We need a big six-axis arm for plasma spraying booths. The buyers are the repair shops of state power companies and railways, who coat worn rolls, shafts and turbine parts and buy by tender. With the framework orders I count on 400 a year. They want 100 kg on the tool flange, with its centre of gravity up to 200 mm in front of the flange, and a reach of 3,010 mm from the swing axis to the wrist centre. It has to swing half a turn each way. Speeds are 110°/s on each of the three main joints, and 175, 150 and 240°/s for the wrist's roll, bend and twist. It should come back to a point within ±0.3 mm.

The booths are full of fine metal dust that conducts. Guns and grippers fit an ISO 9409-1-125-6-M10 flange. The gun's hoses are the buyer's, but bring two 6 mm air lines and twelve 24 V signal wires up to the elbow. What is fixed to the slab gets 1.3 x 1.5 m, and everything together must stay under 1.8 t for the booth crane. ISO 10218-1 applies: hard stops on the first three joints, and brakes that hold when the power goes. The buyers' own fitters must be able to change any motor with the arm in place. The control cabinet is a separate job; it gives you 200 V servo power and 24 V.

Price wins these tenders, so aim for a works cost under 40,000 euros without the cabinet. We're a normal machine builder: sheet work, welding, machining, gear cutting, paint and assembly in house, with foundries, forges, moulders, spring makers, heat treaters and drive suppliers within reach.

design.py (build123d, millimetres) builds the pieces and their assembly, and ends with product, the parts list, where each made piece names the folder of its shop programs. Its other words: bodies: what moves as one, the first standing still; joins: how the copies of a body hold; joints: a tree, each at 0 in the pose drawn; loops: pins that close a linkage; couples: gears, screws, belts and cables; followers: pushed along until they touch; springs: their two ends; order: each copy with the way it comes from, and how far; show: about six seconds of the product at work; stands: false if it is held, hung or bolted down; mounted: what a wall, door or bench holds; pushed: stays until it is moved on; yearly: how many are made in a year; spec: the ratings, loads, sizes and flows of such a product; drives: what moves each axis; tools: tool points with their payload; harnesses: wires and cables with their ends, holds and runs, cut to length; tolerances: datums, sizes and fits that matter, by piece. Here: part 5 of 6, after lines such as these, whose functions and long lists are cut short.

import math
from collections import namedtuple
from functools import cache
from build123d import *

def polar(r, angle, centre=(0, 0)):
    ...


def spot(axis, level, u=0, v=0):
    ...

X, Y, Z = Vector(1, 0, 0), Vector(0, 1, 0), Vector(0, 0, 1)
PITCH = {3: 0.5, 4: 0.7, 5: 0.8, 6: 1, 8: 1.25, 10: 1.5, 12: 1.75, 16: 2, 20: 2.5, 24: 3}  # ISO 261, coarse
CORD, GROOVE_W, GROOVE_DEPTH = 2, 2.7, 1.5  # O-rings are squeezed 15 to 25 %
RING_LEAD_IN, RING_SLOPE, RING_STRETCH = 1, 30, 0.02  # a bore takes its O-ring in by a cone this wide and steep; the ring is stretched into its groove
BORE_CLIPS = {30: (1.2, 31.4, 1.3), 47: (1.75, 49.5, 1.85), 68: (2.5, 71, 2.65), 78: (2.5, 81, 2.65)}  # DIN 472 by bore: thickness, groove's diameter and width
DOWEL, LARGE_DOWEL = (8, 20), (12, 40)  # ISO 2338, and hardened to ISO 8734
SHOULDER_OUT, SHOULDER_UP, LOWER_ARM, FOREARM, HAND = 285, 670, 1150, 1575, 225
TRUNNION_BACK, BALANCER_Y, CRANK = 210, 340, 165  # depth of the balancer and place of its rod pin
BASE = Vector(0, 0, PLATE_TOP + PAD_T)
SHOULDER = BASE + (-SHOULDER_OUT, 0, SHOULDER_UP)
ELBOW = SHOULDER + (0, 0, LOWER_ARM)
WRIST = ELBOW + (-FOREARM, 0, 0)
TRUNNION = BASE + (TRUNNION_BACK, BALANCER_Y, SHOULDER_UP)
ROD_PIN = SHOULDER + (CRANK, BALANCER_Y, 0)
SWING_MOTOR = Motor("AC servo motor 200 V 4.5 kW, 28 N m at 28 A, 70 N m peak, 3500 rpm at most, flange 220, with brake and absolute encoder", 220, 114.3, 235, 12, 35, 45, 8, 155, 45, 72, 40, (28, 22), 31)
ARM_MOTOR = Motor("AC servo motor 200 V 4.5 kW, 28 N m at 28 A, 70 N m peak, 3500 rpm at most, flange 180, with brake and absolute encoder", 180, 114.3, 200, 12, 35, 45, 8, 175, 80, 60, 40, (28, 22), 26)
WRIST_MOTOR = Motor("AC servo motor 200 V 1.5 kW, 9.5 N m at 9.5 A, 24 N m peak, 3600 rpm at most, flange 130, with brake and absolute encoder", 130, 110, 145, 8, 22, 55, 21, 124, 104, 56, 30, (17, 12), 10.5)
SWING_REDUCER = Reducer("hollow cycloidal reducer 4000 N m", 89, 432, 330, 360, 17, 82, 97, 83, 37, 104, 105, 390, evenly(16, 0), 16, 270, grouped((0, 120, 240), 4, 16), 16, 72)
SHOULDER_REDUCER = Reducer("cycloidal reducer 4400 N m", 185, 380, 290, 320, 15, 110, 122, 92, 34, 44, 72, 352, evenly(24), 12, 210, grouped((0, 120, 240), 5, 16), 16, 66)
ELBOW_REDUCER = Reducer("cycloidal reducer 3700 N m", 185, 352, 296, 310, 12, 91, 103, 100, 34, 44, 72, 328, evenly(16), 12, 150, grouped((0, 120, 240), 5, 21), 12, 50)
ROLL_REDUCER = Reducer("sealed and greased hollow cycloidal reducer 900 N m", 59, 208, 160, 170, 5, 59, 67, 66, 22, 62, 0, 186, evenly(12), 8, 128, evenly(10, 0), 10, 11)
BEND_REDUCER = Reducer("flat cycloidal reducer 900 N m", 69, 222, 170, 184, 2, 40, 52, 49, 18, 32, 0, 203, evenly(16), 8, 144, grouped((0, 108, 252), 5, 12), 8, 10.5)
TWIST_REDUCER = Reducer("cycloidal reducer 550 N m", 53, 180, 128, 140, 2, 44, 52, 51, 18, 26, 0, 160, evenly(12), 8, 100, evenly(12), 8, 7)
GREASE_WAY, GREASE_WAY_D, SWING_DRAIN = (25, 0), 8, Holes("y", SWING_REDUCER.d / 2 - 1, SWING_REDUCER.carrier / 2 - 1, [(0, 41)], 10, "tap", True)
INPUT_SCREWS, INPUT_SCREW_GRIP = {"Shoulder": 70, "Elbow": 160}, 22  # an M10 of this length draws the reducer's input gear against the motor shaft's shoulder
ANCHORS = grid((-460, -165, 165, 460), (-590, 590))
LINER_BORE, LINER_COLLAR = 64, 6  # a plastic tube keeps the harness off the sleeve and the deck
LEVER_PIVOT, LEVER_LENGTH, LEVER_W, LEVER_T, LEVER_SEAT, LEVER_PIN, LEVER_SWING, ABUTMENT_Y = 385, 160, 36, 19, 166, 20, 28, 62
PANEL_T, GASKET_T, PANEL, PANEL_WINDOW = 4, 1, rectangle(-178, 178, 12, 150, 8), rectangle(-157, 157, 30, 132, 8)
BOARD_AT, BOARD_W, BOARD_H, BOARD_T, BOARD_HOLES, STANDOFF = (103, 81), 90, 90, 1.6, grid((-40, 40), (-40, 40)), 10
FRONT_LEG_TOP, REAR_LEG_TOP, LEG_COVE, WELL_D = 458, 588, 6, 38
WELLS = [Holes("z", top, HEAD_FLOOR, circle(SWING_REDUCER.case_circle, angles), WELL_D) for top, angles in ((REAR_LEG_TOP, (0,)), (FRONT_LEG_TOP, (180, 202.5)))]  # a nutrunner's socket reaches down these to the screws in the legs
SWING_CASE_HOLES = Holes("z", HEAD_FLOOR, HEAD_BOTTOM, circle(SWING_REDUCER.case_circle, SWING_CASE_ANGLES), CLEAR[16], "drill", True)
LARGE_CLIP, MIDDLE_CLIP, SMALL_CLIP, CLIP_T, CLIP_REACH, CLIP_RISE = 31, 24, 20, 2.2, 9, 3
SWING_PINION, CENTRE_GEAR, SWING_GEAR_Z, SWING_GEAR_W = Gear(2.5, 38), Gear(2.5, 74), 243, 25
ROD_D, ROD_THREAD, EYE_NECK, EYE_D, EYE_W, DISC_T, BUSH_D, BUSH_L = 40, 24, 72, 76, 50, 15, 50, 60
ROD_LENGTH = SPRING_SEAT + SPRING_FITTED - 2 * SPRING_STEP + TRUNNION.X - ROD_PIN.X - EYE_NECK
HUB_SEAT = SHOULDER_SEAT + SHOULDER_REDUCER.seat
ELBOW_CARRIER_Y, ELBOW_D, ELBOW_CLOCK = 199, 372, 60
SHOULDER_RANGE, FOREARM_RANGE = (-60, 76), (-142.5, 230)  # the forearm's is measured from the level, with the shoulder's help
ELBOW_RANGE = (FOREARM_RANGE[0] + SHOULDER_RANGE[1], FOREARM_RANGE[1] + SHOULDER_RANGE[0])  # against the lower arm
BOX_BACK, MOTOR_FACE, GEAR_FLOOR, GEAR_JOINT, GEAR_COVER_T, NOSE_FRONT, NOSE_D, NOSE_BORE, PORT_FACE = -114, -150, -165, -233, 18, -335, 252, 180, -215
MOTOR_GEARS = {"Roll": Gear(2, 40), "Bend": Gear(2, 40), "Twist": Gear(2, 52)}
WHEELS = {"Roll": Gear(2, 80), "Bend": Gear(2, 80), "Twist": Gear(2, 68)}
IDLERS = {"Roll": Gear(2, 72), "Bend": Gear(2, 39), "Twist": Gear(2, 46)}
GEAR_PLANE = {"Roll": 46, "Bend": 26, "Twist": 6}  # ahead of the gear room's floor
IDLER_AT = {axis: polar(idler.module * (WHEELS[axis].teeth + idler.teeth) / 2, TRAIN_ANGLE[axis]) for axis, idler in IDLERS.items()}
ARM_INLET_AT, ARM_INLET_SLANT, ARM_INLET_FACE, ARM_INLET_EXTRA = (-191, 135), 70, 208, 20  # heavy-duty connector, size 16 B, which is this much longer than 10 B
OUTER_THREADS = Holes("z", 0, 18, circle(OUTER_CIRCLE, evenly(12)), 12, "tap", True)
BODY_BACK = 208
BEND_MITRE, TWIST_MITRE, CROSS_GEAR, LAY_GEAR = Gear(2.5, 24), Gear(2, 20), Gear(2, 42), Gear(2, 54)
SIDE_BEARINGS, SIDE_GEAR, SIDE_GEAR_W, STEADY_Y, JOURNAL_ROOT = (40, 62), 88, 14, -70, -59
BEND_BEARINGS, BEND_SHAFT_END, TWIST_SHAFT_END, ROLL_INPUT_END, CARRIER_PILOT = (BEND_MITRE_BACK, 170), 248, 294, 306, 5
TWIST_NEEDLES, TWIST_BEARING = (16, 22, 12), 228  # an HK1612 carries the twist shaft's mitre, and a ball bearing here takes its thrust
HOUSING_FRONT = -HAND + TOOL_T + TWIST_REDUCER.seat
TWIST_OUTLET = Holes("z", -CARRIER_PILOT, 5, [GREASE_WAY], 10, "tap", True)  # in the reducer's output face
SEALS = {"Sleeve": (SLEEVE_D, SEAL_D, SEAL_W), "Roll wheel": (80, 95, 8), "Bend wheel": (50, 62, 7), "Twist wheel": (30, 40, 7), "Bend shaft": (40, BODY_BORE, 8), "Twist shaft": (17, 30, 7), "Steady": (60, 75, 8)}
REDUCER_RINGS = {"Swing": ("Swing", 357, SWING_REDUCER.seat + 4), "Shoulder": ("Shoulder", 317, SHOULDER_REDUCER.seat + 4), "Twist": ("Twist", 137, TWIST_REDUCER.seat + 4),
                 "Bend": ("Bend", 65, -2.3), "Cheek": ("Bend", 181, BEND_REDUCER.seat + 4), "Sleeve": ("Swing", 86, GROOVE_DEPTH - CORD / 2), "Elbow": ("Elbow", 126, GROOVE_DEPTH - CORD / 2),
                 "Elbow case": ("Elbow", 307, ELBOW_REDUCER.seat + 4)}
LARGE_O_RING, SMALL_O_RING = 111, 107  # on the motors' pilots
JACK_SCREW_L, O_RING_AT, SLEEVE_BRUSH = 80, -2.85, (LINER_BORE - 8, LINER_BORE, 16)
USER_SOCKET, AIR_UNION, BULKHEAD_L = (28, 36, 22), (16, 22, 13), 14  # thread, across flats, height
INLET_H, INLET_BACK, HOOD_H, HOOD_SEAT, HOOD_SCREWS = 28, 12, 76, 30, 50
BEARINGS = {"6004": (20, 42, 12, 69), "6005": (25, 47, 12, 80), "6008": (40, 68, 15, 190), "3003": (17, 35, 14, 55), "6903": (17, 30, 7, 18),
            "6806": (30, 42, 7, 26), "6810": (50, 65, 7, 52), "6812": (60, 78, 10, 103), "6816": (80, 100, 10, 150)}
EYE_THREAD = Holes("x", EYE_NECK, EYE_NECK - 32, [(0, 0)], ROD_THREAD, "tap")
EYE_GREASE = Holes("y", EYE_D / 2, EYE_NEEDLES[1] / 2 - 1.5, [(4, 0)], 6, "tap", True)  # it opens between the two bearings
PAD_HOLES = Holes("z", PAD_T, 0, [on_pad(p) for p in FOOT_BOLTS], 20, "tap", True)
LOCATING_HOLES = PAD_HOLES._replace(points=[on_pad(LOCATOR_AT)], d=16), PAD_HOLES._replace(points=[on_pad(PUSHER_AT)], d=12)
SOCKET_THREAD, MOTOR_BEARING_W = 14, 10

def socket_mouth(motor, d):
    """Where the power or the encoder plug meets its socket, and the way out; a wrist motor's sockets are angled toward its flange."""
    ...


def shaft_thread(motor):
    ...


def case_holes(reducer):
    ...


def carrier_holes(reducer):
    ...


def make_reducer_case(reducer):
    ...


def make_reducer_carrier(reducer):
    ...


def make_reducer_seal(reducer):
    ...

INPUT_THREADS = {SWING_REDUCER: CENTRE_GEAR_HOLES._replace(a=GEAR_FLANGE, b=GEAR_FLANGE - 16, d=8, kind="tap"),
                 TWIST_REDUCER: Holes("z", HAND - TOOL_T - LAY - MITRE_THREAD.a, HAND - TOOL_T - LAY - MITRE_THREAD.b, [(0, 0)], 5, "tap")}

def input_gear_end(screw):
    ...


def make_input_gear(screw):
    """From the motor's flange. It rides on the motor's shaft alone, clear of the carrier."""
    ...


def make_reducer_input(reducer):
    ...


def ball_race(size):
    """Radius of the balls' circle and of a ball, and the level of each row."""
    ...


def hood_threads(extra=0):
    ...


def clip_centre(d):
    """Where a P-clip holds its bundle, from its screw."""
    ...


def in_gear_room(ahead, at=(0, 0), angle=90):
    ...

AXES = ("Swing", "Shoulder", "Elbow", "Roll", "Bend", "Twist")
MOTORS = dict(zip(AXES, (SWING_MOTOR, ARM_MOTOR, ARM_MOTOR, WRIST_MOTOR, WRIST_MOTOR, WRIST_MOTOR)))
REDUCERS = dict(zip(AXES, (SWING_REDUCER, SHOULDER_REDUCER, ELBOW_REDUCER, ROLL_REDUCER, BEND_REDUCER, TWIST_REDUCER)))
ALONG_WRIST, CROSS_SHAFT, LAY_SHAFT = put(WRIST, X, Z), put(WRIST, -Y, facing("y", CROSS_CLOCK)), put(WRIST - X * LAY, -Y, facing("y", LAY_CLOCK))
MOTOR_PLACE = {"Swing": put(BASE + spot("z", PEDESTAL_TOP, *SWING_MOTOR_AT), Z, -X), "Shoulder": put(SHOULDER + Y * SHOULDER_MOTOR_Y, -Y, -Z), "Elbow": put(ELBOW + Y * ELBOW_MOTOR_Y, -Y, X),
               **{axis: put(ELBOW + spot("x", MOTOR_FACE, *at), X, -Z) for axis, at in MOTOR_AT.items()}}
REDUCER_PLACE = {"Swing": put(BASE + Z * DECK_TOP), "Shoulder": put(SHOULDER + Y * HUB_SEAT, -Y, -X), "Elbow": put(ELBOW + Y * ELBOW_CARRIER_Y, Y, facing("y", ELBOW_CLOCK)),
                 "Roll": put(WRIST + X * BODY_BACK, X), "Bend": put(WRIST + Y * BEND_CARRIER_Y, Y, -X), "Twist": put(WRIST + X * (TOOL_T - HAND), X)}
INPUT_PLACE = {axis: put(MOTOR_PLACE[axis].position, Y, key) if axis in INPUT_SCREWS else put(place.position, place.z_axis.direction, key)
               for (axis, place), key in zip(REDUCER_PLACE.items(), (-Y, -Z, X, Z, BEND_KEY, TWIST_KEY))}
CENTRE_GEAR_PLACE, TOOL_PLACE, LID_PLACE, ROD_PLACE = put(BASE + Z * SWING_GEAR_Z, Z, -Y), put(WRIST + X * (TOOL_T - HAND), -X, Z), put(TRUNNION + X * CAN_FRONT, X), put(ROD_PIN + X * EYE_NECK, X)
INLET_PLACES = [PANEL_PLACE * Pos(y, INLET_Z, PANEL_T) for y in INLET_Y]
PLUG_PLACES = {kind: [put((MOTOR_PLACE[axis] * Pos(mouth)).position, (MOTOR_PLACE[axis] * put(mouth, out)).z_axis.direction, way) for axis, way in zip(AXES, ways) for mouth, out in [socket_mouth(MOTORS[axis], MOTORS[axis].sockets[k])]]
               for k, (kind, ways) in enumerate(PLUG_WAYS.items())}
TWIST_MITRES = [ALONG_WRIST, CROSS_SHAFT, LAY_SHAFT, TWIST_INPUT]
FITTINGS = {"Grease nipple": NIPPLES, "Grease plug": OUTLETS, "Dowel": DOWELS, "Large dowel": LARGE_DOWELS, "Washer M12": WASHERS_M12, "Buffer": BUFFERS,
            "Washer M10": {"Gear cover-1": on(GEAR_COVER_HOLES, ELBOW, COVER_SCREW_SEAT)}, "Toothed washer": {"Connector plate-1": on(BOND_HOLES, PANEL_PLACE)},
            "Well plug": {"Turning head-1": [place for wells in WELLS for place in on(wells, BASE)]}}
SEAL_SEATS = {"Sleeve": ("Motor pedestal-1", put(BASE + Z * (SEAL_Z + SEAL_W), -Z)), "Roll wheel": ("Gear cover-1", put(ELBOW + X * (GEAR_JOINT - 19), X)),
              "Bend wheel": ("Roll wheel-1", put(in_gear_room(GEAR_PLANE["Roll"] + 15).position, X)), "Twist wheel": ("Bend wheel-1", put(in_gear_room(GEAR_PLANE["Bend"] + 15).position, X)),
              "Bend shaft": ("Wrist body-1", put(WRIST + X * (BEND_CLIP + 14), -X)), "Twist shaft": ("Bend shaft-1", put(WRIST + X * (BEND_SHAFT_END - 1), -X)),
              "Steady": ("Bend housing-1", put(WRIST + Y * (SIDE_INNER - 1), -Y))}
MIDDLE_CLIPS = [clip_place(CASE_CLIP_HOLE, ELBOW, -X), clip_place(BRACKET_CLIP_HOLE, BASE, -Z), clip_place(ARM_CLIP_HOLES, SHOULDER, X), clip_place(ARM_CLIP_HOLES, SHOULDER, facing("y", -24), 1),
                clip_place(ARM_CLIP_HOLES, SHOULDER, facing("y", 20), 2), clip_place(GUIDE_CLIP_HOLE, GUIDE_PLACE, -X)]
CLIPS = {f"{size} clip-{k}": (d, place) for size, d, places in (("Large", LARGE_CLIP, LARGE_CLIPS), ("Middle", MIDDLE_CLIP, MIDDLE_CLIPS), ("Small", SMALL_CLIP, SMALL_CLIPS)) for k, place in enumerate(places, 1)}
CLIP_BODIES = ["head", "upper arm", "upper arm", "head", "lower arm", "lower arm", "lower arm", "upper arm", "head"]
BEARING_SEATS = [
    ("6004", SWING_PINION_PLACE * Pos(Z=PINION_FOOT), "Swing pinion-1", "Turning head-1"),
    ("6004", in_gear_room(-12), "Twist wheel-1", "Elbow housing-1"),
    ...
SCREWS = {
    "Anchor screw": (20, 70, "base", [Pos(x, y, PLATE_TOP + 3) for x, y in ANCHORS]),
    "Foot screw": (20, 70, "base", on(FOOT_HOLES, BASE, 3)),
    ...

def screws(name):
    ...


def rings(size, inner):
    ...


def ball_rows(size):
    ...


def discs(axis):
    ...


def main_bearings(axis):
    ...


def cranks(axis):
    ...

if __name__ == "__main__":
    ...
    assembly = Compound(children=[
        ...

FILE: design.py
        REDUCER_PLACE["Elbow"] * make_reducer_seal(ELBOW_REDUCER),  # Elbow reducer seal-1
        INPUT_PLACE["Elbow"] * make_input_gear(INPUT_SCREWS["Elbow"]),  # Elbow reducer input-1
        *discs("Elbow"),  # Elbow reducer disc
        *main_bearings("Elbow"),  # Elbow reducer bearing
        *cranks("Elbow"),  # Elbow reducer crank
        REDUCER_PLACE["Roll"] * make_reducer_case(ROLL_REDUCER),  # Roll reducer case-1
        REDUCER_PLACE["Roll"] * make_reducer_carrier(ROLL_REDUCER),  # Roll reducer carrier-1
        REDUCER_PLACE["Roll"] * make_reducer_seal(ROLL_REDUCER),  # Roll reducer seal-1
        INPUT_PLACE["Roll"] * make_reducer_input(ROLL_REDUCER),  # Roll reducer input-1
        *discs("Roll"),  # Roll reducer disc
        *main_bearings("Roll"),  # Roll reducer bearing
        REDUCER_PLACE["Bend"] * make_reducer_case(BEND_REDUCER),  # Bend reducer case-1
        REDUCER_PLACE["Bend"] * make_reducer_carrier(BEND_REDUCER),  # Bend reducer carrier-1
        REDUCER_PLACE["Bend"] * make_reducer_seal(BEND_REDUCER),  # Bend reducer seal-1
        INPUT_PLACE["Bend"] * make_reducer_input(BEND_REDUCER),  # Bend reducer input-1
        *discs("Bend"),  # Bend reducer disc
        *main_bearings("Bend"),  # Bend reducer bearing
        REDUCER_PLACE["Twist"] * make_reducer_case(TWIST_REDUCER),  # Twist reducer case-1
        REDUCER_PLACE["Twist"] * make_reducer_carrier(TWIST_REDUCER),  # Twist reducer carrier-1
        REDUCER_PLACE["Twist"] * make_reducer_seal(TWIST_REDUCER),  # Twist reducer seal-1
        INPUT_PLACE["Twist"] * make_reducer_input(TWIST_REDUCER),  # Twist reducer input-1
        *discs("Twist"),  # Twist reducer disc
        *main_bearings("Twist"),  # Twist reducer bearing
        *rings("6004", True),  # Inner ring 6004
        *rings("6004", False),  # Outer ring 6004
        *ball_rows("6004"),  # Ball row 6004
        *rings("6005", True),  # Inner ring 6005
        *rings("6005", False),  # Outer ring 6005
        *ball_rows("6005"),  # Ball row 6005
        *rings("6008", True),  # Inner ring 6008
        *rings("6008", False),  # Outer ring 6008
        *ball_rows("6008"),  # Ball row 6008
        *rings("3003", True),  # Inner ring 3003
        *rings("3003", False),  # Outer ring 3003
        *ball_rows("3003"),  # Ball row 3003
        *rings("6903", True),  # Inner ring 6903
        *rings("6903", False),  # Outer ring 6903
        *ball_rows("6903"),  # Ball row 6903
        *rings("6806", True),  # Inner ring 6806
        *rings("6806", False),  # Outer ring 6806
        *ball_rows("6806"),  # Ball row 6806
        *rings("6810", True),  # Inner ring 6810
        *rings("6810", False),  # Outer ring 6810
        *ball_rows("6810"),  # Ball row 6810
        *rings("6812", True),  # Inner ring 6812
        *rings("6812", False),  # Outer ring 6812
        *ball_rows("6812"),  # Ball row 6812
        *rings("6816", True),  # Inner ring 6816
        *rings("6816", False),  # Outer ring 6816
        *ball_rows("6816"),  # Ball row 6816
        *screws("Anchor screw"),  # Anchor screw
        *screws("Foot screw"),  # Foot screw
        *screws("Pusher screw"),  # Pusher screw
        *screws("Swing carrier screw"),  # Swing carrier screw
        *screws("Panel screw"),  # Panel screw
        *screws("Plate screw"),  # Plate screw
        *screws("Bottom cover screw"),  # Bottom cover screw
        *screws("Blanking screw"),  # Blanking screw
        *screws("Earth screw"),  # Earth screw
        *screws("Inlet screw"),  # Inlet screw
        *screws("Hood screw"),  # Hood screw
        *screws("Board screw"),  # Board screw
        *screws("Centre gear screw"),  # Centre gear screw
        *screws("Pinion screw"),  # Pinion screw
        *screws("Swing case screw"),  # Swing case screw
        *screws("Pedestal screw"),  # Pedestal screw
        *screws("Swing motor screw"),  # Swing motor screw
        *screws("Shoulder case screw"),  # Shoulder case screw
        *screws("Shoulder motor screw"),  # Shoulder motor screw
        *screws("Stop screw"),  # Stop screw
        *screws("Accessory screw"),  # Accessory screw
        *screws("Top screw"),  # Top screw
        *screws("Bracket screw"),  # Bracket screw
        *screws("Trunnion screw"),  # Trunnion screw
        *screws("Cap screw"),  # Cap screw
        *screws("Lid screw"),  # Lid screw
        *screws("Jack cover screw"),  # Jack cover screw
        *screws("Shoulder carrier screw"),  # Shoulder carrier screw
        *screws("Hub cover screw"),  # Hub cover screw
        *screws("Elbow case screw"),  # Elbow case screw
        *screws("Elbow carrier screw"),  # Elbow carrier screw
        *screws("Elbow motor screw"),  # Elbow motor screw
        *screws("Wrist motor screw"),  # Wrist motor screw
        *screws("Gear cover screw"),  # Gear cover screw
        *screws("Junction screw"),  # Junction screw
        *screws("Port plate screw"),  # Port plate screw
        *screws("Forearm screw"),  # Forearm screw
        *screws("Pad screw"),  # Pad screw
        *screws("Roll case screw"),  # Roll case screw
        *screws("Roll carrier screw"),  # Roll carrier screw
        *screws("Bend carrier screw"),  # Bend carrier screw
        *screws("Bend case screw"),  # Bend case screw
        *screws("Cheek screw"),  # Cheek screw
        *screws("Wrist cover screw"),  # Wrist cover screw
        *screws("Twist case screw"),  # Twist case screw
        *screws("Tool flange screw"),  # Tool flange screw
        *screws("Gear screw"),  # Gear screw
        *screws("Mitre screw"),  # Mitre screw
        *screws("Clip screw"),  # Clip screw
        *screws("Bond screw"),  # Bond screw
        *screws("Shoulder input screw"),  # Shoulder input screw
        *screws("Elbow input screw"),  # Elbow input screw
        *screws("Buttress screw"),  # Buttress screw
        *screws("Arm inlet screw"),  # Arm inlet screw
        *screws("Guide screw"),  # Guide screw
    ])


# ======== Pieces
WHITE, SLATE, BLACK, DARK, BRIGHT = "#f1f1ee paint", "#3b414d paint", "#141518 paint", "blackened steel", "bright steel"
IRON, CAST_ALUMINIUM, MILD, ALLOY, C45 = "ductile iron", "aluminium A356", "mild steel S235", "alloy steel 42CrMo4", "steel C45"
# The aluminium castings are solution treated and aged to T6 (proof stress 165 MPa) before they are machined.
# Gears and splines are cut in 42CrMo4 as sold, at 30 HRC, and are never quenched afterwards, so their flanks stay as cut.
MADE = [
    (MILD, SLATE, ["Floor plate", "Pad", "Locating pad"]),
    (IRON, WHITE, ["Base", "Turning head", "Balancer bracket", "Balancer housing", "Lower arm", "Wrist body"]),
    (CAST_ALUMINIUM, WHITE, ["Motor pedestal", "Elbow housing", "Gear cover", "Forearm", "Bend housing", "Cheek", "Wrist cover"]),
    (MILD, WHITE, ["Connector plate", "Bottom cover", "Hub cover", "Jack cover", "Junction cover", "Stop block"]),
    (MILD, "#5e534f steel", ["Bolt ring"]),
    ("structural steel S355", "#5e534f steel", ["Stop lever"]),
    (MILD, "zinc steel", ["Post"]),
    ("stainless steel 304", "stainless steel", ["Port plate"]),
    ("aluminium 6061-T6", WHITE, ["Trunnion cap"]),
    (C45, WHITE, ["Balancer lid"]),
    (C45, DARK, ["Locator", "Locating collar", "Spring disc", "Rod eye"]),
    (C45, BRIGHT, ["Cable sleeve", "Idler stud"]),
    (ALLOY, BRIGHT, ["Near trunnion pin", "Far trunnion pin", "Rod pin", "Bend shaft", "Twist shaft", "Side shaft"]),
    (ALLOY, "chrome", ["Balancer rod"]),
    (ALLOY, DARK, ["Swing dog"]),
    (ALLOY, "yellow zinc steel", ["Tool flange"]),
    (ALLOY, BRIGHT, ["Centre gear", "Swing pinion", "Roll pinion", "Wrist pinion", "Twist pinion", "Cross gear", "Lay gear", *(f"{axis} {gear}" for axis in IDLERS for gear in ("idler", "wheel", "hub"))]),
    ("structural steel S355", BRIGHT, [f"{axis} tube" for axis in IDLERS]),
    ("phosphor bronze", "bronze", ["Rod bush"]),
    ("spring steel", DARK, ["Balancer spring", "Inner spring"]),
    ("rubber", "black rubber", ["Panel gasket"]),
    ("FR4", "green", ["Encoder board"]),
    ("acetal (POM)", "white plastic", ["Sleeve liner"]),
    ("structural steel S355", WHITE, ["Harness guide"])]
pieces = {name: {"folder": name.lower().replace(" ", "_"), "material": material, "finish": finish} for material, finish, names in MADE for name in names}


def thread(d, start, end, male=True, pitch=None):
    start, end = (Z * level if isinstance(level, (int, float)) else level for level in (start, end))
    return {"male": male, "d": d, "pitch": pitch or PITCH[d], "from": start, "to": end}


def tapped(*patterns):
    return [thread(holes.d, spot(holes.axis, holes.a, *p), spot(holes.axis, holes.b, *p), False) for holes in patterns if holes.kind == "tap" for p in holes.points]


def buy(name, what, material=None, finish=None, grams=None, threads=None, **more):
    pieces[name] = {key: value for key, value in dict(bought=what, material=material, finish=finish, grams=grams, threads=threads, **more).items() if value}


ROD_THREADS, LOCATOR_THREAD = [(-30, -6), (ROD_LENGTH + 64, ROD_LENGTH + 27)], (-24, -5)
pieces["Balancer rod"]["threads"] = [thread(ROD_THREAD, *span) for span in ROD_THREADS]
pieces["Rod eye"]["threads"] = tapped(EYE_THREAD, EYE_GREASE)
pieces["Locator"]["threads"] = [thread(16, *LOCATOR_THREAD)]
pieces["Locating pad"]["threads"] = tapped(PAD_HOLES, *LOCATING_HOLES)
MOTOR_NAMES = {SWING_MOTOR: "Swing motor", ARM_MOTOR: "Arm motor", WRIST_MOTOR: "Wrist motor"}
for motor, name in MOTOR_NAMES.items():
    power, signal = ([thread(d, mouth, mouth - out * SOCKET_THREAD, pitch=1)] for d in motor.sockets for mouth, out in [socket_mouth(motor, d)])
    for part, share, material, finish, threads in (("housing", 200, "aluminium", BLACK, power), ("winding", 376, "copper", "copper", None), ("rotor", 230, "steel", BRIGHT, tapped(shaft_thread(motor))),
                                                   ("brake", 150, "steel", BLACK, None), ("encoder", 30, "aluminium", BLACK, signal), ("bearing", 7, "bearing steel", BRIGHT, None)):
        buy(f"{name} {part}", motor.name, material, finish, share * motor.kg, threads)

for axis, reducer in REDUCERS.items():
    parts = [("case", 350, {"Swing": WHITE, "Bend": "steel"}.get(axis, "#6d6865 steel"), tapped(case_holes(reducer))), ("carrier", 340 if reducer.crank else 380, BRIGHT, tapped(carrier_holes(reducer))), ("disc", 80, BRIGHT, None), ("bearing", 20, BRIGHT, None),
             ("seal", None, "#5a2a22 rubber", None), ("input", None, BRIGHT, tapped(INPUT_THREADS[reducer]) if reducer in INPUT_THREADS else None)] + [("crank", 27, BRIGHT, None)] * bool(reducer.crank)
    for part, share, finish, threads in parts:
        buy(f"{axis} reducer {part}", f"{reducer.name}, ratio {reducer.ratio}", "rubber NBR" if part == "seal" else "hardened steel", finish, share and share * reducer.kg, threads)
for name, port in (("Swing reducer case", SWING_DRAIN), ("Elbow reducer carrier", OUTER_THREADS), ("Twist reducer carrier", TWIST_OUTLET)):
    pieces[name]["threads"] += tapped(port)
for size, (d, outside, width, grams) in BEARINGS.items():
    for part, share in (("Inner ring", 0.34), ("Outer ring", 0.52), ("Ball row", 0.14)):
        buy(f"{part} {size}", f"ball bearing {size} open C3, {d} x {outside} x {width}", "bearing steel", BRIGHT, round(share * grams, 1))
for name, (d, length, _, _) in SCREWS.items():
    buy(name, f"ISO4762 M{d}x{length}", finish="zinc steel" if name.endswith(("motor screw", "cover screw", "plate screw", "Accessory screw", "Earth screw", "Bond screw", "Lid screw", "Forearm screw", "Junction screw")) else DARK)
buy("Jack screw", f"ISO4017 M20x{JACK_SCREW_L}", finish=DARK)
buy("Washer M20", "ISO7089 M20")
buy("Washer M12", "ISO7089 M12")
buy("Washer M10", "ISO7089 M10")
buy("Top nut", "ISO4032 M12")
buy("Earth washer", "ISO7089 M8")
buy("Toothed washer", "serrated lock washer DIN 6798 A 6.4", "spring steel", "zinc steel", 0.4)
buy("Rod nut", "ISO7040 M24")
buy("Port nut", "ISO7040 M6")
buy("Dowel", "ISO2338 {}x{}".format(*DOWEL))
buy("Large dowel", "hardened dowel pin {} x {}, ISO 8734".format(*LARGE_DOWEL), "hardened steel", BRIGHT, 35)
buy("Lever screw", "shoulder screw 20 x 20, M16, ISO 7379, 12.9", "steel", DARK, 160, [thread(16, 0, -22)])
buy("Gear washer", "washer ISO 7094 M8, 9 x 28 x 3", "steel", "zinc steel", 13)
buy("Mitre washer", "washer ISO 7094 M5, 5.5 x 18 x 2", "steel", "zinc steel", 4)
buy("Circlip", "shaft circlip DIN 471 17 x 1, groove 16.2 x 1.1", "spring steel", DARK, 0.8, flexible=True)
for name, d, grams in (("Twist", 30, 2.1), ("Bore", 47, 6.5), ("Bend", 68, 21), ("Steady", 78, 26)):
    buy(f"{name} circlip", "bore circlip DIN 472 {} x {}, groove {} x {}".format(d, *BORE_CLIPS[d]), "spring steel", DARK, grams, flexible=True)
buy("Wheel shim", "shim ring 30 x 42 x 1, steel, DIN 988", "steel", BRIGHT, 5)
buy("Bend shim", "shim ring 55 x 68 x 1, steel, DIN 988", "steel", BRIGHT, 10)
for width, length in ((5, 20), (6, 20), (6, 25)):
    buy(f"Key {width}x{length}", f"parallel key DIN6885 A {width} x {width} x {length}, steel C45", C45, BRIGHT, 5)
buy("Trunnion needle bearing", "drawn cup needle bearing HK5022-RS, sealed on one side, 50 x 58 x 22", "bearing steel", BRIGHT, 76)
buy("Eye needle bearing", "drawn cup needle bearing HK4018-RS, sealed on one side, 40 x 47 x 18", "bearing steel", BRIGHT, 45)
buy("Twist needle bearing", "drawn cup needle bearing HK1612, 16 x 22 x 12", "bearing steel", BRIGHT, 12)
buy("Bend mitre", "ground mitre gear, module 2.5, 24 teeth, face 9, bore 32 with keyway", "hardened steel", BRIGHT, 330)
buy("Twist mitre", "ground mitre gear, module 2, 20 teeth, face 9, bore 14 with keyway", "hardened steel", BRIGHT, 105)
for name, (d, outside, width) in SEALS.items():
    rubber = "FKM" if name.endswith("wheel") else "NBR"  # the wheels' lips run at up to 9 m/s
    buy(f"{name} seal", f"rotary shaft seal {d} x {outside} x {width}, type A, {rubber.lower()}", f"rubber {rubber}", "black rubber", round((outside ** 2 - d ** 2) * width / 580))
buy("Rod wiper", "rod wiper seal 40 x 50 x 7, metal case, nbr", "rubber NBR", "black rubber", 12)
buy("Dog buffer", "buffer bush 40 x 56 x 25, polyurethane rubber 90 Shore A", "rubber", "black rubber", 37)
buy("Sleeve brush", f"slit rubber brush grommet for a bore of {LINER_BORE}", "rubber", "black rubber", 17)  # its bristles close round the harness
for name, d in (("Large", LARGE_O_RING), ("Small", SMALL_O_RING), *((name, ring[1]) for name, ring in REDUCER_RINGS.items())):
    buy(f"{name} O-ring", f"ORING {round(d / (1 + RING_STRETCH))}x{CORD}", "rubber NBR")
buy("Buffer", "rubber stop buffer 40 x 10, stud M8", "rubber", "black rubber", 35, [thread(8, 0, -12)])
buy("Core plug", "ribbed hole plug 62", "rubber", "black rubber", 20)
buy("Well plug", f"ribbed hole plug {WELL_D}", "rubber", "#f1f1ee rubber", 8)
buy("Grease nipple", "grease nipple M6, DIN 71412 A, straight", "steel", "zinc steel", 3, [thread(6, 0, -5.5)])
buy("Grease plug", "screw plug M10, steel, hexagon socket 5", "steel", "zinc steel", 7, [thread(10, 0, -8)])
buy("Standoff", "male-female hexagon standoff M3 x 10 + 4, brass", "brass", "brass", 2, [thread(3, 0, -PANEL_T), thread(3, STANDOFF, STANDOFF - 6, False)])
buy("Inlet", "heavy-duty bulkhead connector, size 10 B, with modular inserts for up to 32 poles, 400 V, power contacts 40 A", "aluminium", "#4a4c50 paint", 190, tapped(hood_threads()))
buy("Hood", "heavy-duty hood plug, size 10 B, screw locking, with gland, 400 V 40 A", "aluminium", "#4a4c50 paint", 260)
buy("Arm inlet", "heavy-duty bulkhead connector, size 16 B, with modular inserts for 60 poles and two air lines, 400 V, power contacts 40 A", "aluminium", "#4a4c50 paint", 250, tapped(hood_threads(ARM_INLET_EXTRA)))
buy("Arm hood", "heavy-duty hood plug, size 16 B, screw locking, with gland, 400 V 40 A", "aluminium", "#4a4c50 paint", 330)
for name, (d, _, _), what, grams in (("User socket", USER_SOCKET, "round panel socket M28, 12 poles, with cap", 70), ("Air union", AIR_UNION, "bulkhead union M16 for 6 mm hose, with plug", 40)):
    buy(name, what, "brass", "nickel", grams, [thread(d, 0, -BULKHEAD_L, pitch=1.5)])
    buy(f"{name} nut", f"panel nut M{d}x1.5", "brass", "nickel", 10, [thread(d, 0, -5, False, 1.5)])
for name, d, what in zip(("Power plug", "Encoder plug", "Wrist power plug", "Wrist encoder plug"), ARM_MOTOR.sockets + WRIST_MOTOR.sockets, ("elbow, 400 V 40 A, contacts for 6 to 10 mm2", "elbow, 60 V 2 A", "straight, 400 V 14 A", "straight, 60 V 2 A")):
    buy(name, f"round plug with coupling nut M{d}, 6 poles, {what}", "aluminium", BLACK, round(d * d / 7), [thread(d, 0, -SOCKET_THREAD, False, 1)])
for name, d in (("Large clip", LARGE_CLIP), ("Middle clip", MIDDLE_CLIP), ("Small clip", SMALL_CLIP)):
    buy(name, f"cushioned harness clamp for a bundle of {d}, one-piece, hole 6.4", "steel", "zinc steel", 20)


# ======== Bodies and joins
def one(*names):
    return [f"{name}-1" for name in names]


def several(name, *numbers):
    """Copies 1 to n of a piece, or those from one number to another."""
    return [f"{name}-{k}" for k in range(numbers[0] if len(numbers) > 1 else 1, numbers[-1] + 1)]


def all_screws(name):
    return several(name, len(SCREWS[name][3]))


def fitted(name, host):
    """The copies of a fitting that a host holds, with their places."""
    seats = [(holder, place) for holder, places in FITTINGS[name].items() for place in places]
    return {f"{name}-{k}": place for k, (holder, place) in enumerate(seats, 1) if holder == host}


def of_motor(axis, *parts):
    name, number = MOTOR_NAMES[MOTORS[axis]], [other for other in AXES if MOTORS[other] is MOTORS[axis]].index(axis) + 1
    return [copy for part in parts or ("housing", "winding", "brake", "encoder", "rotor", "bearing") for copy in (several(f"{name} {part}", 2 * number - 1, 2 * number) if part == "bearing" else [f"{name} {part}-{number}"])]


def plug_of(axis, kind):
    return f"{f'Wrist {kind.lower()}' if axis in IDLERS else kind} plug-{AXES.index(axis) % 3 + 1}"


def o_ring(axis):
    return f"{'Small' if axis in IDLERS else 'Large'} O-ring-{AXES.index(axis) % 3 + 1}"


def case_of(axis):
    return one(f"{axis} reducer case", f"{axis} reducer seal") + several(f"{axis} reducer bearing", 2)


def carrier_of(axis):  # the cranks spin and the discs orbit within the carrier
    return one(f"{axis} reducer carrier") + several(f"{axis} reducer disc", 2) + several(f"{axis} reducer crank", 3 * bool(REDUCERS[axis].crank))


def bearing(size, number=1):
    rows = len(ball_race(size)[2])
    return [f"{ring} ring {size}-{number}" for ring in ("Inner", "Outer")] + several(f"Ball row {size}", rows * (number - 1) + 1, rows * number)


bodies = {
    "base": one("Floor plate", "Base", "Connector plate"),
    "stop lever": one("Stop lever"),
    "head": one("Turning head", "Motor pedestal", "Swing dog", "Dog buffer", "Stop block", "Balancer bracket", "Near trunnion pin", "Far trunnion pin") + several("Bolt ring", 2)
    + several("Trunnion cap", 2) + several("Top nut", 2) + one("Swing O-ring", "Shoulder O-ring") + case_of("Swing") + case_of("Shoulder"),
    "lower arm": one("Lower arm", "Hub cover", "Rod pin", "Elbow case O-ring") + several("Core plug", 2) + carrier_of("Shoulder") + case_of("Elbow"),
    "upper arm": one("Elbow housing", "Gear cover", "Junction cover", "Port plate", "Forearm", "Arm inlet", "Arm hood", "Harness guide") + several("Idler stud", 3) + several("Circlip", 3)
    + ["User socket-2", "User socket nut-2", "Wheel shim-1", "Port nut-1", "Elbow O-ring-1"]
    + several("Air union", 3, 4) + several("Air union nut", 3, 4) + carrier_of("Elbow") + case_of("Roll"),
    "wrist body": one("Wrist body", "Bore circlip", "Bend circlip", "Bend shim", "Bend O-ring") + carrier_of("Roll") + carrier_of("Bend"),
    "bend housing": one("Bend housing", "Cheek", "Wrist cover", "Steady circlip", "Twist O-ring", "Cheek O-ring") + ["Bore circlip-2"] + case_of("Bend") + case_of("Twist"),
    "flange": one("Tool flange") + carrier_of("Twist"),
    "balancer": one("Balancer housing", "Balancer lid", "Rod bush", "Rod wiper", "Jack cover", "Balancer spring", "Inner spring") + several("Trunnion needle bearing", 2),
    "balancer rod": one("Balancer rod", "Rod eye", "Spring disc", "Rod nut") + several("Eye needle bearing", 2),
    "centre gear": one("Swing reducer input", "Centre gear"),
    "swing rotor": one("Swing pinion"),
    "shoulder rotor": one("Shoulder reducer input"),
    "elbow rotor": one("Elbow reducer input"),
    "roll rotor": one("Roll pinion", "Gear washer"),
    "bend rotor": ["Wrist pinion-1", "Gear washer-2"],
    "twist rotor": ["Twist pinion-1", "Gear washer-3"],
    **{f"{axis.lower()} idler": one(f"{axis} idler") for axis in IDLERS},
    "roll tube": one("Roll wheel", "Roll tube", "Roll hub", "Roll reducer input"),
    "bend tube": one("Bend wheel", "Bend tube", "Bend hub", "Bend shaft", "Bend mitre", "Key 6x20", "Twist needle bearing", "Twist circlip"),
    "twist tube": one("Twist wheel", "Twist tube", "Twist hub", "Twist shaft", "Twist mitre", "Mitre washer", "Key 5x20"),
    "bend input": ["Bend reducer input-1", "Bend mitre-2"],
    "cross shaft": ["Side shaft-1", "Cross gear-1", "Twist mitre-2", "Mitre washer-2", "Gear washer-4", "Key 5x20-2", "Key 6x25-1"],
    "lay shaft": ["Side shaft-2", "Lay gear-1", "Twist mitre-3", "Mitre washer-3", "Gear washer-5", "Key 5x20-3", "Key 6x25-2"],
    "twist input": ["Twist reducer input-1", "Twist mitre-4", "Mitre washer-4"]}
for k, axis in enumerate(AXES, 1):
    bodies["head" if k < 3 else "upper arm"] += of_motor(axis)[:4] + of_motor(axis, "bearing") + [o_ring(axis), plug_of(axis, "Power"), plug_of(axis, "Encoder")]
    bodies[f"{axis.lower()} rotor"][:0] = of_motor(axis, "rotor")
for clip, body in zip(CLIPS, CLIP_BODIES):
    bodies[body].append(clip)
for name, (_, _, body, _) in SCREWS.items():
    for k, copy in enumerate(all_screws(name)):
        bodies[body if isinstance(body, str) else body[k]].append(copy)


def body_of(copy):
    return next(body for body in bodies.values() if copy in body)


for name, hosts in FITTINGS.items():
    for host in hosts:
        body_of(host).extend(fitted(name, host))
for name, (host, _) in SEAL_SEATS.items():
    body_of(host).append(f"{name} seal-1")
# Liquid gasket seals the faces under the pedestal and the bottom, gear and wrist covers. Screws that carry a drive or a link are of class 12.9 in iron and steel,
# and of 10.9 in aluminium (M8 at 24 kN, M10 at 38, M12 at 55); they and the rod's eye are set with threadlocker, which also seals the holes that open into a grease room
joins = [
    *[[pad, "Floor plate-1", "weld"] for pad in one("Locating pad") + several("Pad", 3)],  # MAG fillets
    *[[f"{axis} tube-1", f"{axis} {end}-1", "weld"] for axis in IDLERS for end in ("wheel", "hub")],  # pressed home, preheated and laser welded all round; the journals are ground afterwards
    *[[stud, "Elbow housing-1", "press"] for stud in several("Idler stud", 3)],
    *[[f"Circlip-{k}", f"Idler stud-{k}", "snap"] for k in (1, 2, 3)],
    *[[copy, host, "press"] for name in ("Dowel", "Large dowel", "Well plug") for host in FITTINGS[name] for copy in fitted(name, host)],
    *[[f"{name} seal-1", host, "press"] for name, (host, _) in SEAL_SEATS.items()],
    *[[needles, "Balancer housing-1", "press"] for needles in several("Trunnion needle bearing", 2)],
    *[[needles, "Rod eye-1", "press"] for needles in several("Eye needle bearing", 2)],
    *[[plug, "Lower arm-1", "press"] for plug in several("Core plug", 2)],
    ["Bore circlip-1", "Wrist body-1", "snap"], ["Bore circlip-2", "Bend housing-1", "snap"],
    ["Twist circlip-1", "Bend shaft-1", "snap"], ["Bend circlip-1", "Wrist body-1", "snap"], ["Steady circlip-1", "Bend housing-1", "snap"],
    ["Swing dog-1", "Turning head-1", "press"], ["Dog buffer-1", "Swing dog-1", "press"], ["Sleeve liner-1", "Cable sleeve-1", "press"], ["Sleeve brush-1", "Sleeve liner-1", "press"],
    *[[mitre, shaft, "press"] for mitre, shaft in zip(several("Twist mitre", 4), ("Twist shaft-1", "Side shaft-1", "Side shaft-2", "Twist reducer input-1"))],
    ["Cross gear-1", "Side shaft-1", "press"], ["Lay gear-1", "Side shaft-2", "press"], ["Twist needle bearing-1", "Bend shaft-1", "press"],
    ["Rod bush-1", "Balancer lid-1", "press"], ["Rod wiper-1", "Balancer lid-1", "press"],
    ["Bend mitre-1", "Bend shaft-1", "press"], ["Bend mitre-2", "Bend reducer input-1", "press"]]
# An outer ring that stands still in a casting is a push fit (H7), kept by a shoulder and by its shaft, a circlip or a spigot;
# the idlers' outer rings, like their studs, are set with retaining compound as well
# The bend and roll wheels slide over their outer rings by hand, so no press force passes the balls; medium-strength anaerobic retaining compound bonds them.
BONDED_RINGS = one("Outer ring 6806", "Outer ring 6810")
for k, (size, _, *hosts) in enumerate(BEARING_SEATS):
    inner, outer, *rows = bearing(size, 1 + sum(seat[0] == size for seat in BEARING_SEATS[:k]))
    for parts, host in zip(([inner], [outer, *rows]), hosts):
        body_of(host).extend(parts)
        joins.append([parts[0], host, "glue" if parts[0] in BONDED_RINGS else "press"])
# The wrist's axes are coupled: a gear of the bend or twist train also turns with each axis before its own.
SHARES = {"bend idler": {"roll": bearing("3003", 2)[2:]}, "bend rotor": {"roll": of_motor("Bend", "bearing")[:1]},
          "twist idler": {"roll": bearing("3003", 3)[2:3], "bend": bearing("3003", 3)[3:]}, "twist rotor": {"bend": of_motor("Twist", "bearing")[:1], "roll": of_motor("Twist", "bearing")[1:]},
          "twist tube": {"bend": one("Ball row 6903")}, "cross shaft": {"bend": several("Ball row 6005", 2)}}
for gear, shares in SHARES.items():
    for axis, rows in shares.items():
        bodies = {name: [copy for copy in body if copy not in rows] for name, body in bodies.items()} | {f"{gear} with {axis}": rows}


# ======== Motion
def hinge(moves, on_body, at, axis, **more):
    return {"name": moves, "type": "hinge", "on": on_body, "moves": moves, "at": at, "axis": axis, **more}


def gear_hinges(gear, on_body, at, axis):
    chain = [on_body, *(f"{gear} with {other}" for other in SHARES.get(gear, ())), gear]
    return [hinge(moves, carrier, at, axis) for carrier, moves in zip(chain, chain[1:])]


def couple(follows, drive, ratio, *between, **more):
    return {"follows": follows, "drive": drive, "ratio": ratio, "between": between, **more}


ROD_STROKE = math.dist(polar(CRANK, SHOULDER_RANGE[1]), (SHOULDER_OUT + TRUNNION_BACK, 0)) - (TRUNNION - ROD_PIN).length
joints = [
    hinge("head", "base", BASE, Z, name="swing", range=[-180, 180]),
    hinge("lower arm", "head", SHOULDER + Y * HUB_SEAT, -Y, name="shoulder", range=SHOULDER_RANGE),
    hinge("upper arm", "lower arm", ELBOW + Y * ELBOW_CARRIER_Y, Y, name="elbow", range=ELBOW_RANGE),
    hinge("wrist body", "upper arm", WRIST + X * BODY_BACK, -X, name="roll", range=[-360, 360]),
    hinge("bend housing", "wrist body", WRIST, Y, name="bend", range=[-130, 130]),
    hinge("flange", "bend housing", TOOL_PLACE.position, -X, name="twist", range=[-360, 360]),
    hinge("stop lever", "base", BASE + (LEVER_PIVOT, 0, LEVER_SEAT), Z, range=[-LEVER_SWING, LEVER_SWING]),
    hinge("balancer", "head", TRUNNION, Y, range=[-20, 20]),
    {"name": "balancer rod", "type": "slide", "on": "balancer", "moves": "balancer rod", "at": LID_PLACE.position, "axis": -X, "range": [0, math.ceil(ROD_STROKE)]},
    hinge("centre gear", "head", CENTRE_GEAR_PLACE.position, Z),
    hinge("swing rotor", "head", MOTOR_PLACE["Swing"].position, Z),
    hinge("shoulder rotor", "head", MOTOR_PLACE["Shoulder"].position, -Y),
    hinge("elbow rotor", "upper arm", MOTOR_PLACE["Elbow"].position, Y),
    *[joint for axis in IDLERS for joint in gear_hinges(f"{axis.lower()} idler", "upper arm", in_gear_room(GEAR_PLANE[axis] + 7, IDLER_AT[axis]).position, -X)],
    *[joint for axis in IDLERS for joint in gear_hinges(f"{axis.lower()} rotor", "upper arm", MOTOR_PLACE[axis].position, -X)],
    hinge("roll tube", "upper arm", ELBOW + X * (GEAR_JOINT - 5), -X),
    hinge("bend tube", "wrist body", WRIST + X * (BEND_BEARINGS[1] + 7), -X),
    *gear_hinges("twist tube", "bend tube", WRIST + X * (TWIST_BEARING + 3), -X),
    hinge("bend input", "wrist body", REDUCER_PLACE["Bend"].position, Y),
    *gear_hinges("cross shaft", "wrist body", WRIST - Y * (SIDE_BEARINGS[1] + 6), -Y),
    hinge("lay shaft", "bend housing", LAY_SHAFT.position - Y * SIDE_BEARINGS[1], -Y),
    hinge("twist input", "bend housing", WRIST + X * HOUSING_FRONT, -X)]
couples = [
    couple("centre gear", "swing", -SWING_REDUCER.ratio, "Swing reducer input-1", "Swing reducer carrier-1", unit=True),
    couple("swing rotor", "centre gear", -CENTRE_GEAR.teeth / SWING_PINION.teeth, "Swing pinion-1", "Centre gear-1"),
    couple("shoulder rotor", "shoulder", SHOULDER_REDUCER.ratio, "Shoulder reducer input-1", "Shoulder reducer crank-1", unit=True),
    couple("elbow rotor", "elbow", ELBOW_REDUCER.ratio, "Elbow reducer input-1", "Elbow reducer crank-1", unit=True),
    couple("roll tube", "roll", -ROLL_REDUCER.ratio, "Roll reducer input-1", "Roll reducer carrier-1", unit=True),
    couple("bend input", "bend", BEND_REDUCER.ratio, "Bend reducer input-1", "Bend reducer case-1", unit=True),
    couple("bend tube", "bend input", 1, "Bend mitre-1", "Bend mitre-2"),
    couple("twist input", "twist", -TWIST_REDUCER.ratio, "Twist reducer input-1", "Twist reducer carrier-1", unit=True),
    couple("lay shaft", "twist input", -1, "Twist mitre-3", "Twist mitre-4"),
    couple("cross shaft", "lay shaft", -LAY_GEAR.teeth / CROSS_GEAR.teeth, "Cross gear-1", "Lay gear-1"),
    couple("twist tube", "cross shaft", 1, "Twist mitre-1", "Twist mitre-2"),
    couple("cross shaft with bend", "bend", -1, "Cross gear-1", "Lay gear-1"),
    couple("twist tube with bend", "cross shaft with bend", 1 + BEND_REDUCER.ratio, "Twist mitre-1", "Twist mitre-2")]
PINIONS = dict(zip(IDLERS, ("Roll pinion-1", "Wrist pinion-1", "Twist pinion-1")))
for axis, idler in IDLERS.items():
    train = axis.lower()
    for share, source, part in (("", f"{train} tube", 1), (" with roll", "roll", 1), (" with bend", "twist tube with bend", 1 / (1 + BEND_REDUCER.ratio))):
        if f"{train} idler{share}" in bodies:
            couples += [couple(f"{train} idler{share}", source, -part * WHEELS[axis].teeth / idler.teeth, f"{axis} idler-1", f"{axis} wheel-1"),
                        couple(f"{train} rotor{share}", f"{train} idler{share}", -idler.teeth / MOTOR_GEARS[axis].teeth, PINIONS[axis], f"{axis} idler-1")]
# rated and peak N m, and degrees a second: the reducers' ratings, which the motors give through their ratios at 85 % efficiency
RATINGS = dict(zip(AXES, ((4000, 10000, 110), (4400, 11000, 110), (3700, 9250, 110), (900, 2250, 175), (900, 2250, 150), (550, 1375, 240))))
drives = [{"joint": axis.lower(), "by": of_motor(axis, "housing", "rotor"), "rated": rated, "peak": peak, "speed": speed, "brake": True} for axis, (rated, peak, speed) in RATINGS.items()]
drives[4]["with"], drives[5]["with"] = "roll", "bend"  # the twist motor turns with the roll as well


# ======== Order of assembly
def step(names, way=None, travel=60, **more):
    return {"put": [names] if isinstance(names, str) else names, **({"from": way, "travel": travel} if way else {}), **more}


def screwed(name, *numbers):
    _, length, _, places = SCREWS[name]
    return step(several(name, numbers[0], numbers[-1]) if numbers else all_screws(name), places[numbers[0] - 1 if numbers else 0].z_axis.direction, length + 2)


def screwed_in_turn(name, way, lift=12):
    """One at a time, where each has to come in sideways; way gives that side for a screw's place."""
    _, length, _, places = SCREWS[name]
    return [step(copy, path=[place.z_axis.direction * (length + lift), way(place.position) * 300]) for copy, place in zip(all_screws(name), places)]


def set_in(name, host):
    ways = {}
    for copy, place in fitted(name, f"{host}-1").items():
        ways.setdefault(place.z_axis.direction, []).append(copy)
    return [step(names, way, 25) for way, names in ways.items()]


def clips_on(*clips):
    return [part for clip in clips for part in (step(clip, CLIPS[clip][1].z_axis.direction, 10), screwed("Clip screw", list(CLIPS).index(clip) + 1))]


def past_wall(point):
    return Y if point.Y > 1 else -Y if point.Y < -1 else Z


def swing_case_steps():
    in_wells = [point for wells in WELLS for point in wells.points]
    return [step(way["put"], Z, 450) if point in in_wells else way for point, way in zip(SWING_CASE_HOLES.points, screwed_in_turn("Swing case screw", past_wall))]


def from_outside_wrist(point):
    return Vector(0, point.Y, point.Z - WRIST.Z).normalized()


def group(name, *steps):
    return {"group": name, "steps": steps}


def whole_reducer(axis):
    return case_of(axis) + carrier_of(axis) + one(f"{axis} reducer input") * (axis not in INPUT_SCREWS)


def ringed(name):
    axis, _, level = REDUCER_RINGS[name]
    return step(f"{name} O-ring-1", REDUCER_PLACE[axis].z_axis.direction * (1 if level > CORD else -1), 80)


def motor_group(axis, *steps):
    return group(f"{axis} motor", step(of_motor(axis)), step(o_ring(axis), -MOTOR_PLACE[axis].z_axis.direction), *steps)


def geared_motor(axis):
    """The reducer's input gear comes loose with it; it is bolted to the motor on the bench, and goes in with the motor."""
    return [motor_group(axis, step(f"{axis} reducer input-1", Y), screwed(f"{axis} input screw")), step(f"@{axis} motor", -Y, input_gear_end(INPUT_SCREWS[axis]) + 20), screwed(f"{axis} motor screw")]


def keyed_mitre(number):
    way, across_it = -TWIST_MITRES[number - 1].z_axis.direction, TWIST_MITRES[number - 1].x_axis.direction
    return [step(f"Key 5x20-{number}", across_it, 10)] * (number < 4) + [step(f"Twist mitre-{number}", way, 25), step(f"Mitre washer-{number}", way, 10), screwed("Mitre screw", number)]


def side_shaft_group(name, k, place):
    return group(name, step(f"Side shaft-{k}"), step(bearing("6005", 2 * k - 1), Y), step(bearing("6005", 2 * k), -Y), *keyed_mitre(k + 1), step(f"Key 6x25-{k}", place.x_axis.direction, 10))


def gear_train(axis, *bearings):
    k = list(IDLERS).index(axis) + 1
    return [group(f"{axis} idler", step(f"{axis} idler-1"), step(bearing("3003", k), X)), step(f"@{axis} idler", -X, 90), step(f"Circlip-{k}", -X, 70),
            group(f"{axis} shaft", step(f"{axis} wheel-1"), step(f"{axis} tube-1", -X), step(f"{axis} hub-1", -X), *bearings), step(f"@{axis} shaft", -X, 1250)]


order = [
    step(several("Post", len(ANCHORS))), step("Floor plate-1", Z), step(one("Locating pad") + several("Pad", 3), Z), step("Jack screw-1", Z), screwed("Plate screw"), step(several("Washer M20", 8), Z), screwed("Anchor screw"),
    group("swing drive", step(whole_reducer("Swing")), ringed("Swing"), ringed("Sleeve"), *set_in("Grease plug", "Swing reducer case")),
    group("base", step("Base-1"), step("Cable sleeve-1", Z), step("Sleeve liner-1", Z, 290), step("Sleeve brush-1", Z), step("@swing drive", Z, 260), screwed("Swing carrier screw"),
          step("Bottom cover-1", -Z), screwed("Bottom cover screw"), screwed("Blanking screw", 1), step("Stop lever-1", Z), step("Lever screw-1", Z)),
    step("@base", Z, 100), step(several("Washer M20", 9, 16), Z), screwed("Foot screw"), step(one("Locator", "Locating collar"), Z), screwed("Pusher screw"),
    group("dog", step("Swing dog-1"), step("Dog buffer-1", Z)),
    group("head", step("Turning head-1"), step("@dog", -Z), step(bearing("6004"), Z, 30), *set_in("Dowel", "Turning head")),
    step("@head", Z, 200), *swing_case_steps(), *set_in("Well plug", "Turning head"),
    step("Centre gear-1", path=[Z * 115, -Y * 400]), *[screwed("Centre gear screw", k + 1) for k in range(len(all_screws("Centre gear screw")))],
    group("pedestal", step("Motor pedestal-1"), step("Sleeve seal-1", -Z, 130), *set_in("Grease nipple", "Motor pedestal")), step("@pedestal", path=[Z * 126, -Y * 450]), *screwed_in_turn("Pedestal screw", past_wall),
    group("shoulder drive", step(whole_reducer("Shoulder")), ringed("Shoulder")), step("@shoulder drive", Y, 200), step(several("Bolt ring", 2), -Y, 300), screwed("Shoulder case screw"), *set_in("Grease nipple", "Turning head"),
    step("Stop block-1", Y), screwed("Stop screw"), *set_in("Buffer", "Stop block"), *set_in("Buffer", "Turning head"), screwed("Accessory screw"),
    *[part for k in (1, 2) for part in (group(f"top screw {k}", step(f"Top screw-{k}"), step(f"Top nut-{k}", -Z)), step(f"@top screw {k}", Z))],
    group("lower arm", step("Lower arm-1"), *set_in("Buffer", "Lower arm"), *set_in("Grease nipple", "Lower arm")),
    step("@lower arm", Y, 100), screwed("Shoulder carrier screw"), step("Core plug-1", -Y), step("Core plug-2", Y), step("Balancer bracket-1", Y), screwed("Bracket screw"),
    group("rod", step("Rod eye-1"), step("Eye needle bearing-1", -Y), step("Eye needle bearing-2", Y), *set_in("Grease nipple", "Rod eye"), step("Balancer rod-1", X)),
    # A press closes the springs while the nut goes on. The eye then rests on the lid and holds the pack shut, so the lid's screws start without load.
    group("spring pack", step("Balancer lid-1"), step("Rod bush-1", -X, 80), step("Rod wiper-1", -X), *set_in("Grease nipple", "Balancer lid"), step("@rod", -X, 520),
          step("Inner spring-1", X, 480), step("Balancer spring-1", X, 480), step("Spring disc-1", X), step("Rod nut-1", X)),
    group("balancer", step("Balancer housing-1"), step("Trunnion needle bearing-1", -Y), step("Trunnion needle bearing-2", Y), step("@spring pack", -X, 500), screwed("Lid screw")),
    step("@balancer", X, 700), step("Near trunnion pin-1", -Y, 180), screwed("Trunnion screw", 1, 4), step("Far trunnion pin-1", Y, 100), screwed("Trunnion screw", 5, 8),
    *set_in("Grease nipple", "Near trunnion pin"), *set_in("Grease nipple", "Far trunnion pin"), step("Trunnion cap-1", -Y), screwed("Cap screw", 1), step("Trunnion cap-2", Y), screwed("Cap screw", 2),
    # A screw jack, bolted on in the jack cover's place, pushes the rod out 8 mm until the pin enters; then the cover goes on.
    step("Rod pin-1", Y, 130), step("Hub cover-1", Y), screwed("Hub cover screw"), step("Jack cover-1", X), screwed("Jack cover screw"),
    group("elbow drive", step(whole_reducer("Elbow")), ringed("Elbow"), ringed("Elbow case"), *set_in("Large dowel", "Elbow reducer carrier")),
    step("@elbow drive", -Y, 150), screwed("Elbow case screw"),
    group("elbow", step("Elbow housing-1"), step(several("Idler stud", 3), -X, 100), *set_in("Dowel", "Elbow housing"), *set_in("Grease nipple", "Elbow housing"), screwed("Blanking screw", 2)),
    step("@elbow", -Y, 100), *set_in("Washer M12", "Elbow housing"), screwed("Elbow carrier screw"), screwed("Buttress screw"), step("Wheel shim-1", -X, 90),
    *gear_train("Twist", step(bearing("6004", 2), X), step(bearing("6806"), -X, 1200)),
    *gear_train("Bend", step("Twist wheel seal-1", X), step(bearing("6810"), -X, 1200)),
    *gear_train("Roll", step("Bend wheel seal-1", X), step(bearing("6816"), -X, 1200)),
    group("gear cover", step("Gear cover-1"), step("Roll wheel seal-1", X), *set_in("Grease nipple", "Gear cover")),
    step("@gear cover", -X, 1200), *set_in("Washer M10", "Gear cover"), screwed("Gear cover screw"),
    step("Forearm-1", -X, 1100), *[step(washer, -X, 25) for washer in fitted("Washer M12", "Forearm-1")], screwed("Forearm screw"), screwed("Pad screw"),
    group("input shafts", step("Bend shaft-1"), step("Twist needle bearing-1", -X), step(bearing("6008"), -X), step(bearing("6008", 2), X, 90), step("Key 6x20-1", Z, 10),
          group("twist shaft", step("Twist shaft-1"), step(bearing("6903"), X, 80)), step("@twist shaft", X, 250), step("Twist circlip-1", X, 70), step("Twist shaft seal-1", X, 70),
          keyed_mitre(1)[0], step("Bend mitre-1", -X), *keyed_mitre(1)[1:]),
    side_shaft_group("cross shaft", 1, CROSS_SHAFT), side_shaft_group("lay shaft", 2, LAY_SHAFT),
    group("bend drive", step(whole_reducer("Bend")), ringed("Bend"), ringed("Cheek"), step("Bend mitre-2", -Y), step("Cheek-1", Y), screwed("Bend case screw"), *set_in("Grease nipple", "Cheek")),
    group("twist drive", step(whole_reducer("Twist")), ringed("Twist"), *keyed_mitre(4), *set_in("Grease plug", "Twist reducer carrier"), *set_in("Dowel", "Twist reducer carrier")),
    group("hand", step("Bend housing-1"), step("Steady seal-1", -Y), *set_in("Grease nipple", "Bend housing"), *set_in("Large dowel", "Bend housing"), step("@lay shaft", -Y, 110), step("Bore circlip-2", -Y),
          step("@twist drive", -X, 70), screwed("Twist case screw"), step("Tool flange-1", -X), screwed("Tool flange screw")),

    group("wrist", step("Wrist body-1"), step("@input shafts", X, 220), step("Bend shim-1", X, 120), step("Bend circlip-1", X, 120), step("Bend shaft seal-1", X, 120),
          step("@cross shaft", -Y, 80), step("Bore circlip-1", -Y), *set_in("Grease nipple", "Wrist body"), step(whole_reducer("Roll"), X, 110), *screwed_in_turn("Roll carrier screw", from_outside_wrist, 2),
          step("@bend drive", Y, 70), screwed("Bend carrier screw"), step("@hand", -Y, 230), *set_in("Washer M12", "Cheek"), screwed("Cheek screw"),
          step(bearing("6812"), -Y), step("Steady circlip-1", -Y), step("Cross gear-1", -Y), step("Lay gear-1", -Y), step(several("Gear washer", 4, 5), -Y), screwed("Gear screw", 4, 5),
          step("Wrist cover-1", -Y), screwed("Wrist cover screw"), *set_in("Grease plug", "Wrist cover")),
    step("@wrist", -X, 150), *screwed_in_turn("Roll case screw", from_outside_wrist),
    *geared_motor("Shoulder"),
    step("Arm inlet-1", Y, 20), screwed("Arm inlet screw"), *clips_on("Large clip-2"), step("Junction cover-1", X, 20), screwed("Junction screw"),
    *[part for k, axis in enumerate(IDLERS, 1) for part in (motor_group(axis, step(PINIONS[axis], -X), step(f"Gear washer-{k}", -X), screwed("Gear screw", k)), step(f"@{axis} motor", X, 120), screwed("Wrist motor screw", 4 * k - 3, 4 * k))],
    *geared_motor("Elbow"),
    step("Harness guide-1", Z), screwed("Guide screw"), step("Arm hood-1", Y, 20), screwed("Hood screw", 7, 8), *clips_on(*several("Middle clip", len(MIDDLE_CLIPS)), *one("Large clip", "Small clip")),
    motor_group("Swing", step("Swing pinion-1", -Z), screwed("Pinion screw")), step("@Swing motor", Z, 240), screwed("Swing motor screw"),
    *[step(plug_of(axis, kind), path=[place.z_axis.direction * 16] + [-Z * 100] * (axis in IDLERS)) for kind, places in PLUG_PLACES.items() for axis, place in zip(AXES, places)],
    group("ports", step("Port plate-1"), step(["User socket-2"] + several("Air union", 3, 4), -Y), step(["User socket nut-2"] + several("Air union nut", 3, 4), Y),
          screwed("Port plate screw", 5), step("Port nut-1", Y)), step("@ports", -Y), screwed("Port plate screw", 1, 4),
    group("panel", step("Connector plate-1"), step(several("Inlet", 3) + one("User socket") + several("Air union", 2), X), screwed("Inlet screw"), *set_in("Toothed washer", "Connector plate"), screwed("Bond screw"),
          step(one("User socket nut") + several("Air union nut", 2), -X), step(several("Standoff", 4), -X), step("Encoder board-1", -X), screwed("Board screw")),
    step("Panel gasket-1", X), step("@panel", X), screwed("Panel screw"), step(several("Hood", 3), X), screwed("Hood screw", 1, 6), step("Earth washer-1", X), screwed("Earth screw")]

# ======== Wiring
# Every supply comes from the controller's cabinet through the three inlets:
#   200 V three-phase from one servo amplifier an axis: inlet 2 (axes 1 and 2), inlet 3 (axes 3 to 6). The amplifiers trip above a steady 28, 28 and 24 A, the rated torques
#   of axes 1 to 3, and above 9 A at the wrist, which gives 902, 1055 and 681 N m; for seconds they give 70 and 24 A;
#   24 V, 1 A for each brake, from the brake relays, in the same inlets and motor plugs; a brake closes without current;
#   24 V, 0.16 A and one serial pair an encoder: inlet 1, the encoder board, which makes 5.1 V of it, and from there a screened cable to each motor;
#   the drain wire of each screen has a pin of its own, and the board joins them to the connector plate and to the screen of the cabinet's cable;
#   3.6 V, 0.12 mA from the board's cell, which keeps the encoders' turn counts.
# The stop button and the cell's door switch open the cabinet's contactors, which cuts the amplifiers and drops the brakes.
# Each motor has its earth core, and the base an earth lead of its own. The last pin of inlets 2 and 3 is their frame's earth contact, and a lead bonds it to the connector plate.
# Twelve user cores (24 V, 0.5 A) and two air lines run from the base to the port plate.
# The main harness moves, so its power cores are loose, fine-stranded wires, and no cable in its sleeve is thicker than 5.3 mm. Two coils of it lie behind the connector plate, which comes out 300 mm for a change of the cell.
# It goes up axis 1 as one bundle, and ends in a plug on the far side of the elbow housing, where the upper arm's harness begins.
POWER_CORES = (("U", "red"), ("V", "white"), ("W", "blue"), ("PE", "green-yellow"), ("BRAKE+", "black"), ("BRAKE-", "black"))
COLOURS = ("white", "brown", "green", "yellow", "grey", "pink", "blue", "red", "black", "violet", "orange", "turquoise")
LINK_NETS = ["+24V", "0V", *(f"D{k}{sign}" for k in range(1, 7) for sign in "+-"), "SCREEN"]
TRIP_AMPS, POWER_MM2 = dict(zip(AXES, (28, 28, 24, 9, 9, 9))), dict(zip(AXES, (10, 10, 6, 1.5, 1.5, 1.5)))
INLET_AXES = {2: AXES[:2], 3: AXES[2:]}
ENCODER_PINS, USER_PINS = 24, 48  # in the elbow's plug, these cores follow so many pins


def led(origin, *points):
    return [origin + point for point in points]


def breakout(origin, at, along):
    return {"at": origin + at, "along": Vector(along).normalized()}


def clipped(copy):
    d, place = CLIPS[copy]
    return {"by": copy, "at": (place * Pos(clip_centre(d))).position, "along": place.y_axis.direction}


def sleeved(*via):
    return {"via": via, "cover": "sleeve"}


def inlet_end(host, inlet, place, poles=32):
    """Its modules are crimped on the bench, and clipped into the frame once they are threaded."""
    return {"on": host, "drawn": inlet, "by": f"heavy-duty {poles}", "amps": 40, "at": (place * Pos(Z=-INLET_BACK)).position, "out": -place.z_axis.direction, "keyed": "coding pins", "fitted_in_place": True}


def base_inlet(number):
    return inlet_end("Connector plate-1", f"Inlet-{number}", INLET_PLACES[number - 1])
